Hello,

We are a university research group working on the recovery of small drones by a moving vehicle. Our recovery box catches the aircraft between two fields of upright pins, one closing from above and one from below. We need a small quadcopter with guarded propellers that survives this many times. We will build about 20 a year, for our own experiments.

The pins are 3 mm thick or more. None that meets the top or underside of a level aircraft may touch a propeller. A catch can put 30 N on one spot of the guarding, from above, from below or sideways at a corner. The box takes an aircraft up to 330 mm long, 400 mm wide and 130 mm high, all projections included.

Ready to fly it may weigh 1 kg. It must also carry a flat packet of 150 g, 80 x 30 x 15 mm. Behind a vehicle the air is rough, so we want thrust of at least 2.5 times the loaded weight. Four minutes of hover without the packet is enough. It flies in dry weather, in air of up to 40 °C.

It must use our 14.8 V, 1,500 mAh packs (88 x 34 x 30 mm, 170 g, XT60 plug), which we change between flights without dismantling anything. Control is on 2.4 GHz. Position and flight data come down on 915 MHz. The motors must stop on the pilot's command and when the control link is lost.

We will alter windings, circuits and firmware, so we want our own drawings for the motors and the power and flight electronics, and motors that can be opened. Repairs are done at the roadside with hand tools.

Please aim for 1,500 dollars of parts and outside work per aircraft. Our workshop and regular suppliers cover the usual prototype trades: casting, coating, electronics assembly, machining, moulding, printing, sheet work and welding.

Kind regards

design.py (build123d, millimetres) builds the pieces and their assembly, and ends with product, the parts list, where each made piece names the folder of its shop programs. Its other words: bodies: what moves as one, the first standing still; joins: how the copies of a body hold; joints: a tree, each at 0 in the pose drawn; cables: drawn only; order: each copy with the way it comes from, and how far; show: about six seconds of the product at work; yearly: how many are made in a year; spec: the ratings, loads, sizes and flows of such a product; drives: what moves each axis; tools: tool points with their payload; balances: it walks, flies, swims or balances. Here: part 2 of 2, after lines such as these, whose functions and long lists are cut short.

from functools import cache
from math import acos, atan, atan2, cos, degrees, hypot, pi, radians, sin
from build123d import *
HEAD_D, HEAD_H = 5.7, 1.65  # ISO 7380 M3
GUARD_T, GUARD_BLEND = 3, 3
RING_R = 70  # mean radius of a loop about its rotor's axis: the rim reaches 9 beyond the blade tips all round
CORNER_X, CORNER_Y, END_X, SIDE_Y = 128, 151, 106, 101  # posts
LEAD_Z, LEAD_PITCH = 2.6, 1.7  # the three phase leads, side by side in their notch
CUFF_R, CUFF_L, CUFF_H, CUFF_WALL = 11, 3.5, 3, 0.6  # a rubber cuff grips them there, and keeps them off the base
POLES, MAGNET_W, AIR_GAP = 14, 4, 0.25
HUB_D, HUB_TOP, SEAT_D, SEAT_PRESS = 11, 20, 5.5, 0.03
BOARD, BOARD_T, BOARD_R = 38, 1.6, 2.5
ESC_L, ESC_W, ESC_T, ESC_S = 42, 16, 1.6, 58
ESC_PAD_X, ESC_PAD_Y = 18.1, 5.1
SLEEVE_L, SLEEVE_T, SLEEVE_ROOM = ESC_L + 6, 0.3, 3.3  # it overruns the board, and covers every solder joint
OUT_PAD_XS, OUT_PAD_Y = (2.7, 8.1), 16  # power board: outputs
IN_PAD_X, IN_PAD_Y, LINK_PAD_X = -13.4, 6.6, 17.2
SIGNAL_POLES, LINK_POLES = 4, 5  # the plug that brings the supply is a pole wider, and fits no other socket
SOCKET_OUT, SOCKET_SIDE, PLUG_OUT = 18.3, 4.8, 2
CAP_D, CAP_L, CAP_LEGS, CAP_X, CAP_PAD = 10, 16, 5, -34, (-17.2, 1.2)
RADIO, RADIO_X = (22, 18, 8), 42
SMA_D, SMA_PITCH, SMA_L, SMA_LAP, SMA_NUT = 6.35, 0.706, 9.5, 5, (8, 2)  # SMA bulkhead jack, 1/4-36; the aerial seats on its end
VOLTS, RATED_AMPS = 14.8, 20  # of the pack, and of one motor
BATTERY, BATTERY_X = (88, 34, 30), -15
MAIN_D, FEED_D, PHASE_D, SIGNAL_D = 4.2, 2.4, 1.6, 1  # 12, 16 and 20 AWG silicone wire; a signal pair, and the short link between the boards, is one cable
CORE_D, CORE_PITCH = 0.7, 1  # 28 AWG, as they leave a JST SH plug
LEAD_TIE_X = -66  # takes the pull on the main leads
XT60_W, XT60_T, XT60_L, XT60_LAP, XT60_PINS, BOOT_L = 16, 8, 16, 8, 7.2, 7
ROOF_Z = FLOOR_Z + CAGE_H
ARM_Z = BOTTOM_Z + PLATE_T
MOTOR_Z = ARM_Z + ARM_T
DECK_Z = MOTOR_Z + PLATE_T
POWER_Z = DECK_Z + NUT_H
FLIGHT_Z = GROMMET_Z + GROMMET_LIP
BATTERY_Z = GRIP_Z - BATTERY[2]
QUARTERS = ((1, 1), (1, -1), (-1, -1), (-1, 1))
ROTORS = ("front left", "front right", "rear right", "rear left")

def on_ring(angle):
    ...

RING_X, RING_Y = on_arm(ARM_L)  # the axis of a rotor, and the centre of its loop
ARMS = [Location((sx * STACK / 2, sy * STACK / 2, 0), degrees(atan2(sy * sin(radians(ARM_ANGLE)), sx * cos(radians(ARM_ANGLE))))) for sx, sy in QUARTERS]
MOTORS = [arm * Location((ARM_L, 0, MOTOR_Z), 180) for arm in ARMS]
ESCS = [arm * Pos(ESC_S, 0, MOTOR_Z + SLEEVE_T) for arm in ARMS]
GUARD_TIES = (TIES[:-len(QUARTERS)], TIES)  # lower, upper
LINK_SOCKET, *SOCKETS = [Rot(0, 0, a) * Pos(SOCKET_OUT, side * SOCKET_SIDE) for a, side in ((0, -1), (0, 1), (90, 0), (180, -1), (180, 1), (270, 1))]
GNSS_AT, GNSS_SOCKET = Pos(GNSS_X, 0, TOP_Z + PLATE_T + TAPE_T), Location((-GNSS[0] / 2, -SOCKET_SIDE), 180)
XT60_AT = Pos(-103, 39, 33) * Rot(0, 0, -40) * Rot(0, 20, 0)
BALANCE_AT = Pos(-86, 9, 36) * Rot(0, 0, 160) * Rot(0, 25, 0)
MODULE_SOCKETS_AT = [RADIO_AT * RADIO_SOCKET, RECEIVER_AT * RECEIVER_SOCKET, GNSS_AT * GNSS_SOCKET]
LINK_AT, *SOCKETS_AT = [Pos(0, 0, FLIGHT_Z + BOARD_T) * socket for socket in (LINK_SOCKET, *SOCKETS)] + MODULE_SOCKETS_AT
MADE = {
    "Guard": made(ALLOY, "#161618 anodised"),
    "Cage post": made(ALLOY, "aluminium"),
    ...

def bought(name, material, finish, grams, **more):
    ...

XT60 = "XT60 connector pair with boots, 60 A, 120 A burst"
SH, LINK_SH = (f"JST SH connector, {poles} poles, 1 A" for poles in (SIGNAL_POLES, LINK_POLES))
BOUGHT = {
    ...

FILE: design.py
    "Capacitor tie": bought("cable tie 2.5 x 100", "PA6", "black plastic", 0.2),
    "Lead tie": bought("cable tie 2.5 x 100", "PA6", "black plastic", 0.2),
    "Controller sleeve": bought("thin-wall polyolefin heat-shrink tube 19 mm", "HDPE", "#d5d8dc plastic", 0.6),
    "Grommet": bought("damping grommet, 4 mm bore, for a 5 mm hole", "silicone", "dark grey rubber", 0.1),
    "Signal socket": bought(SH, "PA6", "ivory plastic", 0.1),
    "Signal plug": bought(SH, "PA6", "white plastic", 0.05),
    "Link socket": bought(LINK_SH, "PA6", "ivory plastic", 0.12),
    "Link plug": bought(LINK_SH, "PA6", "white plastic", 0.06),
    "Capacitor": bought("low-ESR capacitor 470 uF 35 V", "aluminium", "black plastic", 2),
    "Receiver": bought("2.4 GHz control receiver with two wire aerials, 5 V 0.1 A", "FR4", "black plastic", 2.5),
    "Satellite receiver": bought("GNSS receiver with patch aerial, 5 V 0.05 A", "FR4", "#2a2a2c plastic", 5),
    "Data radio": bought("915 MHz telemetry radio with SMA jack, 5 V 0.2 A", "FR4", "black plastic", 5,
                         threads=[{"male": True, "d": SMA_D, "pitch": SMA_PITCH, "from": [0, 0, RADIO[2]], "to": [0, 0, RADIO[2] + SMA_L]}]),
    "Aerial": bought("915 MHz helical stub aerial, SMA", "TPU", "black plastic", 2,
                     threads=[{"male": False, "d": SMA_D, "pitch": SMA_PITCH, "from": [0, 0, 0], "to": [0, 0, SMA_LAP]}]),
    "Radio nut": bought("SMA bulkhead nut 1/4-36", "brass C360", "blackened steel", 0.4,
                        threads=[{"male": False, "d": SMA_D, "pitch": SMA_PITCH, "from": [0, 0, 0], "to": [0, 0, SMA_NUT[1]]}]),
    "Battery": bought("lithium polymer battery 4S 14.8 V 1500 mAh 100C with balance lead", "PET", "#6c7079 plastic", 170),
    "Battery strap": bought("hook-and-loop battery strap 15 x 200", "fabric", "black fabric", 2.5),
    "XT60 plug": bought(XT60, "PA6", "#e0b428 plastic", 3.4),
    "XT60 socket": bought(XT60, "PA6", "#e0b428 plastic", 3.4),
    "Plug boot": bought(XT60, "PA6", "black plastic", 0.4),
    "Balance plug": bought("JST XH plug, 5 poles", "PA6", "#ddd6c4 plastic", 0.4),
}


def xyz(point):
    return [round(v, 2) for v in Vector(point)]


def placed(location, *points):
    return [(location * Pos(*point)).position for point in points]


WIRE = {"red": "#b0202c", "black": "#141414", "white": "#e4e4e0", "grey": "#55565a", "yellow": "#d8b030", "blue": "#2850a0"}


def headings(points):
    """The direction at each point of a smooth line through them."""
    ways = [(b - a).normalized() for a, b in zip(points, points[1:])]
    return [ways[0], *((a + b).normalized() for a, b in zip(ways, ways[1:])), ways[-1]]


def lead(d, colour, points):
    """A wire on the frame that runs smoothly through its points."""
    points = [Vector(p) for p in points]
    return {"d": d, "finish": f"{WIRE[colour]} plastic", "through": [["frame", xyz(p), xyz(way)] for p, way in zip(points, headings(points))]}


PAD_Z, PLUG_Z, TAIL_X = POWER_Z + BOARD_T, FLIGHT_Z + BOARD_T + 1.5, BATTERY_X - BATTERY[0] / 2
MOUTH = SOCKET_OUT + PLUG_OUT
POLE_YS = [(k - (SIGNAL_POLES - 1) / 2) * CORE_PITCH for k in range(SIGNAL_POLES)]  # poles 1 to 4 across a socket: 5 V, ground and two signals
MOTOR_POLES = ((1, 3), (4, 4), (4, 3), (1, 4))  # for each motor, its socket among those of the flight controller and the pole of its signal


# Ways of the wires on an arm. Feeds: the pad's x, the side of the controller, and s, t and the height above the arm on the way round the standoff
FEED_WAYS = (
    (OUT_PAD_XS[1], -1, ((10, 12.5, 7), (19, 10.5, 6.4), (27, 4, 4.6), (33, -2.2, 3.2))),
    (OUT_PAD_XS[0], 1, ((9, 17.5, 7), (19, 16, 6.4), (27, 10.5, 4.6), (33, 6.2, 3.2))),
)
# Phase leads, in the motor's x, y and z: from the cuff, each bows out with 2 mm to spare on its way into the controller's sleeve
OUTER_BOW = ((17.2, 2.5, 2.7), (19, 4.3, 2.9), (20.7, 6, 3), (23.4, 6.9, 2.8), (27, 6.3, 2.7))
MIDDLE_BOW = ((17.2, 0.5, 3), (19.5, 2, 3.7), (22.5, 3.2, 3.4), (25.2, 2.6, 2.7), (28, 0.8, 2.7))
PHASE_BOWS = {-1: [(x, -y, z) for x, y, z in OUTER_BOW], 0: MIDDLE_BOW, 1: OUTER_BOW}


def arm_leads(k):
    """Supply, signal and phase wires of one arm."""
    (sx, sy), esc, motor, arm = QUARTERS[k], ESCS[k], MOTORS[k], ARMS[k] * Pos(0, 0, MOTOR_Z)
    hand, z = sx * sy, PAD_Z + FEED_D / 2
    leads = []
    for x, side, way in FEED_WAYS:
        start = [(sx * x, sy * y, z) for y in (OUT_PAD_Y, OUT_PAD_Y + 6)]
        end = placed(esc, (-ESC_PAD_X, side * hand * ESC_PAD_Y, ESC_T + FEED_D / 2))
        leads.append(lead(FEED_D, "red" if side * hand > 0 else "black", start + placed(arm, *[(s, t * hand, h) for s, t, h in way]) + end))
    socket, pole = MOTOR_POLES[k]
    x = (SOCKETS[socket] * Pos(0, POLE_YS[pole - 1])).position.X
    start = [(x, sy * MOUTH, PLUG_Z), (x, sy * (MOUTH + 2), PLUG_Z), *[(px, sy * py, z + FEED_D) for px, py in ((x + sx * 1.5, 32), (sx * 9, 39))]]  # under the USB plug
    end = placed(esc, (-SLEEVE_L / 2 - 1, 2 * hand, ESC_T + 1.2), (-ESC_PAD_X - 0.5, 0, ESC_T + SIGNAL_D / 2))
    leads.append(lead(SIGNAL_D, "white", start + placed(arm, (25, 9.5 * hand, 7.6)) + end))
    for side, bow in PHASE_BOWS.items():
        start = [(x, side * LEAD_PITCH, LEAD_Z + rise) for x, rise in ((8.6, 1.5), (10.2, 0.4), (12, 0), (CUFF_R + CUFF_L, 0))]
        end = placed(esc, (ESC_PAD_X, -side * ESC_PAD_Y, ESC_T + PHASE_D / 2))
        leads.append(lead(PHASE_D, "black", placed(motor, *start, *bow) + end))
    return leads


def battery_leads(side, colour):
    """Pack to socket, plug to power board, and the capacitor's leg."""
    pin, z = side * XT60_PINS / 2, PAD_Z + MAIN_D / 2
    bottom, top = XT60_LAP - XT60_L, XT60_L
    pack = [(TAIL_X, 8 + 2.5 * side, BATTERY_Z + 22), (TAIL_X - 9, 9 + 2.5 * side, BATTERY_Z + 20), (-83, 19 + 2.5 * side, 26 + 3 * side)]
    pack += placed(XT60_AT, (10 + 2 * side, 0, bottom - BOOT_L - 5.5 + 2.2 * side), (pin, 0, bottom - BOOT_L), (pin, 0, bottom))  # soft wire, doubled tightly back
    main = placed(XT60_AT, (pin, 0, top), (pin, 0, top + BOOT_L))
    main += [(-90 + pin, 16 + pin, MOTOR_Z), *[(LEAD_TIE_X + dx, side * MAIN_D / 2, ARM_Z + MAIN_D / 2) for dx in (-4, 0, 2)], (-46, 6.6 * side, DECK_Z + 2)]
    main += [(CAP_X, 8.6 * side, z), (IN_PAD_X - 7, (IN_PAD_Y + 0.6) * side, z), (IN_PAD_X, IN_PAD_Y * side, z)]
    leg = [(CAP_X + CAP_L / 2, CAP_LEGS / 2 * side, DECK_Z + CAP_D / 2), (CAP_PAD[0] - 3, CAP_PAD[1] * side, PAD_Z + 0.5), (CAP_PAD[0], CAP_PAD[1] * side, PAD_Z + 0.4)]
    return [lead(MAIN_D, colour, pack), lead(MAIN_D, colour, main), lead(0.8, colour, leg)]


def u_turn(x, y, low, high, way):
    """Half a circle from one height to another, bulging along x."""
    r = (high - low) / 2
    return [(x + way * r * sin(radians(a)), y, low + r - r * cos(radians(a))) for a in (0, 45, 90, 135, 180)]


def module_lead(start, way, socket, twist=0):
    """5 V, ground and two data cores side by side, pole for pole from a socket of the flight controller to a module's; a loop lets the top deck lift 30 mm.
    A lead that lies flat between two upright sockets twists half a turn on its way."""
    points = [*placed(start, (PLUG_OUT, 0, 1.5)), *map(Vector, way), *placed(socket, (PLUG_OUT + 4, 0, 1.5), (PLUG_OUT, 0, 1.5))]
    turns = [0, *(twist * k / len(way) for k in range(len(way) + 1)), twist]
    across, rows = start.y_axis.direction, []
    for point, heading, turn in zip(points, headings(points), turns):
        across = (across - heading * across.dot(heading)).normalized()
        rows.append([point + across.rotate(Axis((0, 0, 0), heading), turn) * y for y in POLE_YS])
    return [lead(CORE_D, colour, core) for colour, core in zip(("red", "black", "grey", "grey"), zip(*rows))]


# Rails: battery 14.8 V (16.8 full), 15 A in the hover, 80 A at the rated torque, 120 A burst, by the XT60 and 12 AWG to the power board and the
# capacitor. The pack has no cut-off, which would drop the aircraft: the flight controller reads its voltage, and is set to land at 13.6 V.
# Each motor: a 30 A fuse on the power board, a 16 AWG pair, its own speed controller (30 A) and three 20 AWG phase leads; a signal pair from the flight controller.
# The two pairs of one side share a plug, and their grounds are spliced behind it.
# 9 V, 0.1 A: a regulator on each speed controller, for its gate drivers.
# 5 V, 1 A: the power board's converter behind a 1 A fuse, by the four-wire link (5 V, ground, pack voltage, pack current) to the flight controller, and from its
# sockets to the receiver (0.1 A), the data radio (0.2 A) and the satellite receiver (0.05 A). 3.3 V: a regulator on each board with a processor.
# Poles 1 to 4 are 5 V, ground, transmit and receive at the flight controller, and 5 V, ground, receive and transmit at each module.
# The motors have no brakes or encoders. The pilot's disarm switch and the receiver's failsafe stop them; pulling the XT60 cuts all power.
CABLES = [
    *[wire for k in range(4) for wire in arm_leads(k)],
    *battery_leads(1, "red"), *battery_leads(-1, "black"),
    lead(SIGNAL_D, "grey", [(LINK_PAD_X, -SOCKET_SIDE, PAD_Z + 0.5), *u_turn(MOUTH + 1, -SOCKET_SIDE, PAD_Z + 0.5, PLUG_Z, 1), (MOUTH, -SOCKET_SIDE, PLUG_Z)]),
    *module_lead(SOCKETS_AT[0], [(x, y, PLUG_Z) for x, y in ((23, SOCKET_SIDE), (27, 9), (28, 18), (34, 24), (40, 22))], MODULE_SOCKETS_AT[0], twist=180),
    *module_lead(SOCKETS_AT[2], [(x, y, PLUG_Z) for x, y in ((-24, SOCKET_SIDE), (-30, 10), (-34, 19), (-42, 22), (-49, 15), (-51, 4))], MODULE_SOCKETS_AT[1], twist=180),
    *module_lead(SOCKETS_AT[3], u_turn(-MOUTH - 14, -SOCKET_SIDE, PLUG_Z, GNSS_AT.position.Z + 1.5, -1), MODULE_SOCKETS_AT[2]),
    *[lead(1.2, colour, [(TAIL_X, t - 5, BATTERY_Z + 22), (TAIL_X - 8, t - 3.5, BATTERY_Z + 21), *placed(BALANCE_AT, (-6, -2.5 * t / 1.4, 0), (0, -2.5 * t / 1.4, 0))])
      for t, colour in zip((-2.8, -1.4, 0, 1.4, 2.8), ("red", "yellow", "blue", "white", "black"))],
]


def copies(name, first, count=1):
    return [f"{name}-{n}" for n in range(first, first + count)]


def of_motor(name, k, each=1):
    """The copies of a piece that belong to motor k."""
    return copies(name, k * each + 1, each)


def ties_of(k):
    return copies("Rim tie", len(GUARD_TIES[0]) * k + 1, len(GUARD_TIES[k]))


def propeller_of(k):
    return f"{('Red', 'Green')[k % 2]} propeller-{k // 2 + 1}"


def rotor(k):
    singles = ("Motor shaft", "Bell", "Flux ring", "Thrust shim", "Shaft clip", "Propeller nut")
    return [f"{name}-{k + 1}" for name in singles] + of_motor("Magnet", k, POLES) + of_motor("Bearing inner ring", k, 2) + [propeller_of(k)]


def motor_joins(k):
    n = k + 1
    return [
        [f"Stator core-{n}", f"Motor base-{n}", "glue"], [f"Bell-{n}", f"Motor shaft-{n}", "press"], [f"Flux ring-{n}", f"Bell-{n}", "glue"],
        [f"Lead cuff-{n}", f"Motor base-{n}", "glue"],
        *[[magnet, f"Flux ring-{n}", "glue"] for magnet in of_motor("Magnet", k, POLES)],
        *[[ring, f"Motor base-{n}", "press"] for ring in of_motor("Bearing outer ring", k, 2)],
        [f"Bearing inner ring-{2 * n}", f"Motor shaft-{n}", "press"],  # a sliding fit: its balls keep this ring up against the collar
        [f"Shaft clip-{n}", f"Motor shaft-{n}", "snap"],
        [f"Controller sleeve-{n}", f"Speed controller-{n}", "press"],  # shrunk on with hot air, and drawn at its shrunk size
        [f"Thermal pad-{n}", f"Speed controller-{n}", "glue"],  # by its tacky side
        [f"Arm tie-{n}", f"Controller sleeve-{n}", "tie"], [f"Arm tie-{n}", f"Arm-{n}", "tie"],
    ]


ABOVE, BELOW, SWING = [0, 0, 1], [0, 0, -1], -14


def put(names, way=None, travel=30):
    return {"put": names, **({"from": xyz(way), "travel": travel} if way else {})}


def tied(names):
    return {"put": names, "in_place": "tied"}


def motor_steps(k):
    n, inward = k + 1, MOTORS[k].x_axis.direction
    return [
        # The magnets go into the bell's pockets, north and south in turn. When the glue has set, the rotor is spun on a balancer and
        # brought to G6.3 (0.04 g mm) with epoxy putty in the ring's skirt, under the magnets
        {"group": f"rotor {n}", "steps": [put([f"Motor shaft-{n}"]), put([f"Bell-{n}"], ABOVE), put([f"Flux ring-{n}"], BELOW), put(of_motor("Magnet", k, POLES), BELOW)]},
        {"group": f"motor {n}", "steps": [
            put([f"Motor base-{n}"]),
            *[put([f"Bearing outer ring-{2 * k + j}", f"Bearing inner ring-{2 * k + j}"], way) for j, way in ((1, BELOW), (2, ABOVE))],
            # The cuff is drawn along the stator's leads, into their notch
            put([f"Stator core-{n}", f"Stator winding-{n}"], ABOVE), put([f"Lead cuff-{n}"], inward), put([f"@rotor {n}"], ABOVE),
            put([f"Thrust shim-{n}"], BELOW), put([f"Shaft clip-{n}"], -inward)]},
        # Motor and controller are wired at the bench: the bare board is programmed, and takes the three phase leads, its feeds and its signal pair.
        # Only then does the sleeve slide on over the feeds' free ends, to be shrunk over the joints, and the thermal pad is stuck in its window. The two go onto the arm together
        {"group": f"drive {n}", "steps": [
            put([f"@motor {n}"]), put([f"Speed controller-{n}"], ABOVE), put([f"Controller sleeve-{n}"], inward, SLEEVE_L), put([f"Thermal pad-{n}"], BELOW)]},
        put([f"@drive {n}"], ABOVE), put(of_motor("Motor screw", k, 4), BELOW), tied([f"Arm tie-{n}"]),
    ]


def post_steps(end, way):
    """A blind nut runs each stud into its post, to depth and with high-strength threadlocker: it stays there when the post is undone."""
    groups = [{"group": f"{end} post {n}", "steps": [put([f"{end} post-{n}"]), put([f"{end} stud-{n}"], -Vector(way))]} for n in range(1, 5)]
    return [step for group in groups for step in (group, put([f"@{group['group']}"], way))]


def guard_steps(k, way):
    return {"group": f"guard {k + 1}", "steps": [put([f"Guard-{k + 1}"]), put([f"Guard mesh-{k + 1}"], way), tied(ties_of(k))]}


PLUGGING = [put([f"Signal plug-{k + 1}"], at.x_axis.direction, 6) for k, at in enumerate(SOCKETS_AT)]
PLUGGING[-2] = {"put": PLUGGING[-2]["put"], "path": [[16, 0, 0], [0, 60, 0]]}  # the receiver's plug comes in from the left, between the plates
FLIGHT_SOCKETS = ["Link socket-1", *copies("Signal socket", 1, len(SOCKETS))]
MODULES = dict(zip(("Data radio-1", "Receiver-1", "Satellite receiver-1"), copies("Signal socket", len(SOCKETS) + 1, 3)))  # each comes with its socket
ORDER = [
    put(["Bottom plate-1"]), put(copies("Arm", 1, 4), ABOVE),
    {"group": "middle deck", "steps": [put(["Middle plate-1"]), put(copies("Stack screw", 1, 4), BELOW), put(copies("Stack nut", 1, 4), ABOVE)]},
    put(["@middle deck"], ABOVE), put(copies("Root screw", 1, 8), BELOW), put(copies("Root nut", 1, 8), ABOVE),
    *[step for k in range(4) for step in motor_steps(k)],
    # The power board comes with its main leads and capacitor legs soldered; the controllers' feeds are soldered to it while it lies open
    put(["Power board-1"], ABOVE), put(["Capacitor-1"], ABOVE), tied(["Capacitor tie-1", "Lead tie-1"]), put(copies("Stack spacer", 1, 4), ABOVE),
    {"group": "flight controller", "steps": [put(["Flight controller-1"]), put(FLIGHT_SOCKETS, ABOVE), put(copies("Grommet", 1, 4), ABOVE)]},
    put(["@flight controller"], ABOVE), put(copies("Stack washer", 1, 4), ABOVE), put(copies("Stack locknut", 1, 4), ABOVE),
    put(["Link plug-1"], LINK_AT.x_axis.direction, 6), *PLUGGING[:len(SOCKETS)],
    *post_steps("Lower", BELOW), put(copies("Short standoff", 1, 4) + copies("Long standoff", 1, 4), ABOVE), put(copies("Body screw", 1, 4), BELOW),
    put(["Spacer pad-1"], BELOW), put(["Grip pad-1"], BELOW),
    *[{"group": module, "steps": [put([module]), put([socket], BELOW)]} for module, socket in MODULES.items()],
    {"group": "top deck", "steps": [
        put(["Top plate-1"]), put(["Foam tape-1"], BELOW), put(["@Data radio-1"], BELOW), put(["@Receiver-1"], BELOW),
        put(["Foam tape-2", "Radio nut-1"], ABOVE), put(["@Satellite receiver-1"], ABOVE), put(["Aerial-1"], ABOVE)]},
    # The modules are plugged in once the deck is down; the satellite receiver's plug comes up through the rear window
    put(["@top deck"], ABOVE), put(copies("Body screw", 5, 4), ABOVE), *post_steps("Upper", ABOVE), *PLUGGING[len(SOCKETS):],
    guard_steps(0, BELOW), put(["@guard 1"], BELOW), put(copies("Cage screw", 9, 4), BELOW),
    put(copies("Cage post", 1, 8), ABOVE), put(copies("Cage screw", 1, 8), BELOW),
    put([propeller_of(k) for k in range(4)], ABOVE), put(copies("Propeller nut", 1, 4), ABOVE),
    guard_steps(1, ABOVE), put(["@guard 2"], ABOVE), put(copies("Cage screw", 13, 12), ABOVE),
    # The pack goes in and out of the closed cage, swung past the rear post
    {**put(["Battery-1"], Vector(-1, 0, 0).rotate(Axis.Z, SWING), 150), "turn": {"at": [BATTERY_X, 0, 0], "axis": ABOVE, "angle": SWING}},
    tied(copies("Battery strap", 1, 2)),
    # The plugs come on their leads: socket and balance plug with the pack, the other with the power board
    put(["XT60 plug-1", "XT60 socket-1", "Plug boot-1", "Plug boot-2"], [-1, 0, 0]), put(["Balance plug-1"], [0, -1, 0], 200),
]

RATED_TORQUE, PEAK_TORQUE, TOP_RPM = 0.08, 0.12, 27000  # 20 A and 30 A at 2400 rpm/V
FULL_THRUST, CATCH = 11, 30  # newtons: of one rotor in free air, and of the loaded aircraft held at 3 g
SPIN = dict(zip(ROTORS, (-1, 1, -1, 1)))


def spin(turns, seconds, faster=()):
    return {"move": {name: way * 360 * (turns + 2 * (name in faster)) for name, way in SPIN.items()}, "seconds": seconds, "steady": True}


product = {
    "name": "Caged quadcopter",
    "yearly": 20,
    "pieces": {**{name: {"folder": name.lower().replace(" ", "_"), **piece} for name, piece in MADE.items()}, **BOUGHT},
    "bodies": {"frame": ["Bottom plate-1"], **{f"{name} rotor": rotor(k) for k, name in enumerate(ROTORS)}},
    "joins": [
        *[join for k in range(4) for join in motor_joins(k)],
        *[[tie, f"{piece}-{k + 1}", "tie"] for k in (0, 1) for tie in ties_of(k) for piece in ("Guard", "Guard mesh")],
        *[[f"Guard mesh-{n}", f"Guard-{n}", "glue"] for n in (1, 2)],
        *[[socket, "Flight controller-1", "solder"] for socket in FLIGHT_SOCKETS],
        *[[socket, module, "solder"] for module, socket in MODULES.items()],
        *[[strap, piece, "tie"] for strap in copies("Battery strap", 1, 2) for piece in ("Battery-1", "Bottom plate-1")],
        ["Capacitor tie-1", "Capacitor-1", "tie"], ["Capacitor tie-1", "Middle plate-1", "tie"], ["Lead tie-1", "Bottom plate-1", "tie"],
        ["Spacer pad-1", "Bottom plate-1", "glue"], ["Grip pad-1", "Spacer pad-1", "glue"],
        ["Foam tape-1", "Top plate-1", "glue"], ["Foam tape-1", "Receiver-1", "glue"], ["Foam tape-2", "Top plate-1", "glue"], ["Foam tape-2", "Satellite receiver-1", "glue"],
    ],
    "joints": [{"name": name, "type": "hinge", "on": "frame", "moves": f"{name} rotor", "at": xyz(MOTORS[k].position), "axis": ABOVE} for k, name in enumerate(ROTORS)],
    "drives": [{"joint": name, "by": [f"Stator core-{k + 1}", f"Flux ring-{k + 1}"], "rated": RATED_TORQUE, "peak": PEAK_TORQUE, "speed": 6 * TOP_RPM} for k, name in enumerate(ROTORS)],
    "tools": [{"on": "Battery-1", "at": [0, 0, BATTERY_Z], "payload_kg": 0.15}],  # there is no hook: a load goes in the straps under the pack
    "balances": True,
    "cables": CABLES,
    "order": ORDER,
    "show": [spin(1, 1), spin(5, 1.5), spin(8, 1.2, ROTORS[2:]), spin(12, 1.2, ROTORS[0::2]), spin(15, 1.1)],
    "spec": {
        "size": [291, 358, 114], "grams": 755, "volts": VOLTS,
        # A tilted aircraft meets the pins with one loop, or a wall with one corner
        "loads": [{"on": "Guard-2", "newtons": CATCH, "way": BELOW, "at": xyz((*on_ring(90), ROOF_Z + GUARD_T))},
                  {"on": "Guard-1", "newtons": CATCH, "way": ABOVE, "at": xyz((-RING_X, -RING_Y - RING_R, HEAD_H))},
                  {"on": "Cage post-1", "newtons": CATCH, "way": xyz(Vector(RING_X - CORNER_X, RING_Y - CORNER_Y).normalized()), "at": [CORNER_X, CORNER_Y, MOTOR_Z + HUB_TOP]},
                  {"on": "Bottom plate-1", "newtons": CATCH, "way": BELOW, "at": [0, 0, ARM_Z]},
                  *({"on": f"Arm-{k + 1}", "newtons": FULL_THRUST, "way": ABOVE, "at": xyz(motor.position)} for k, motor in enumerate(MOTORS))],
    },
}
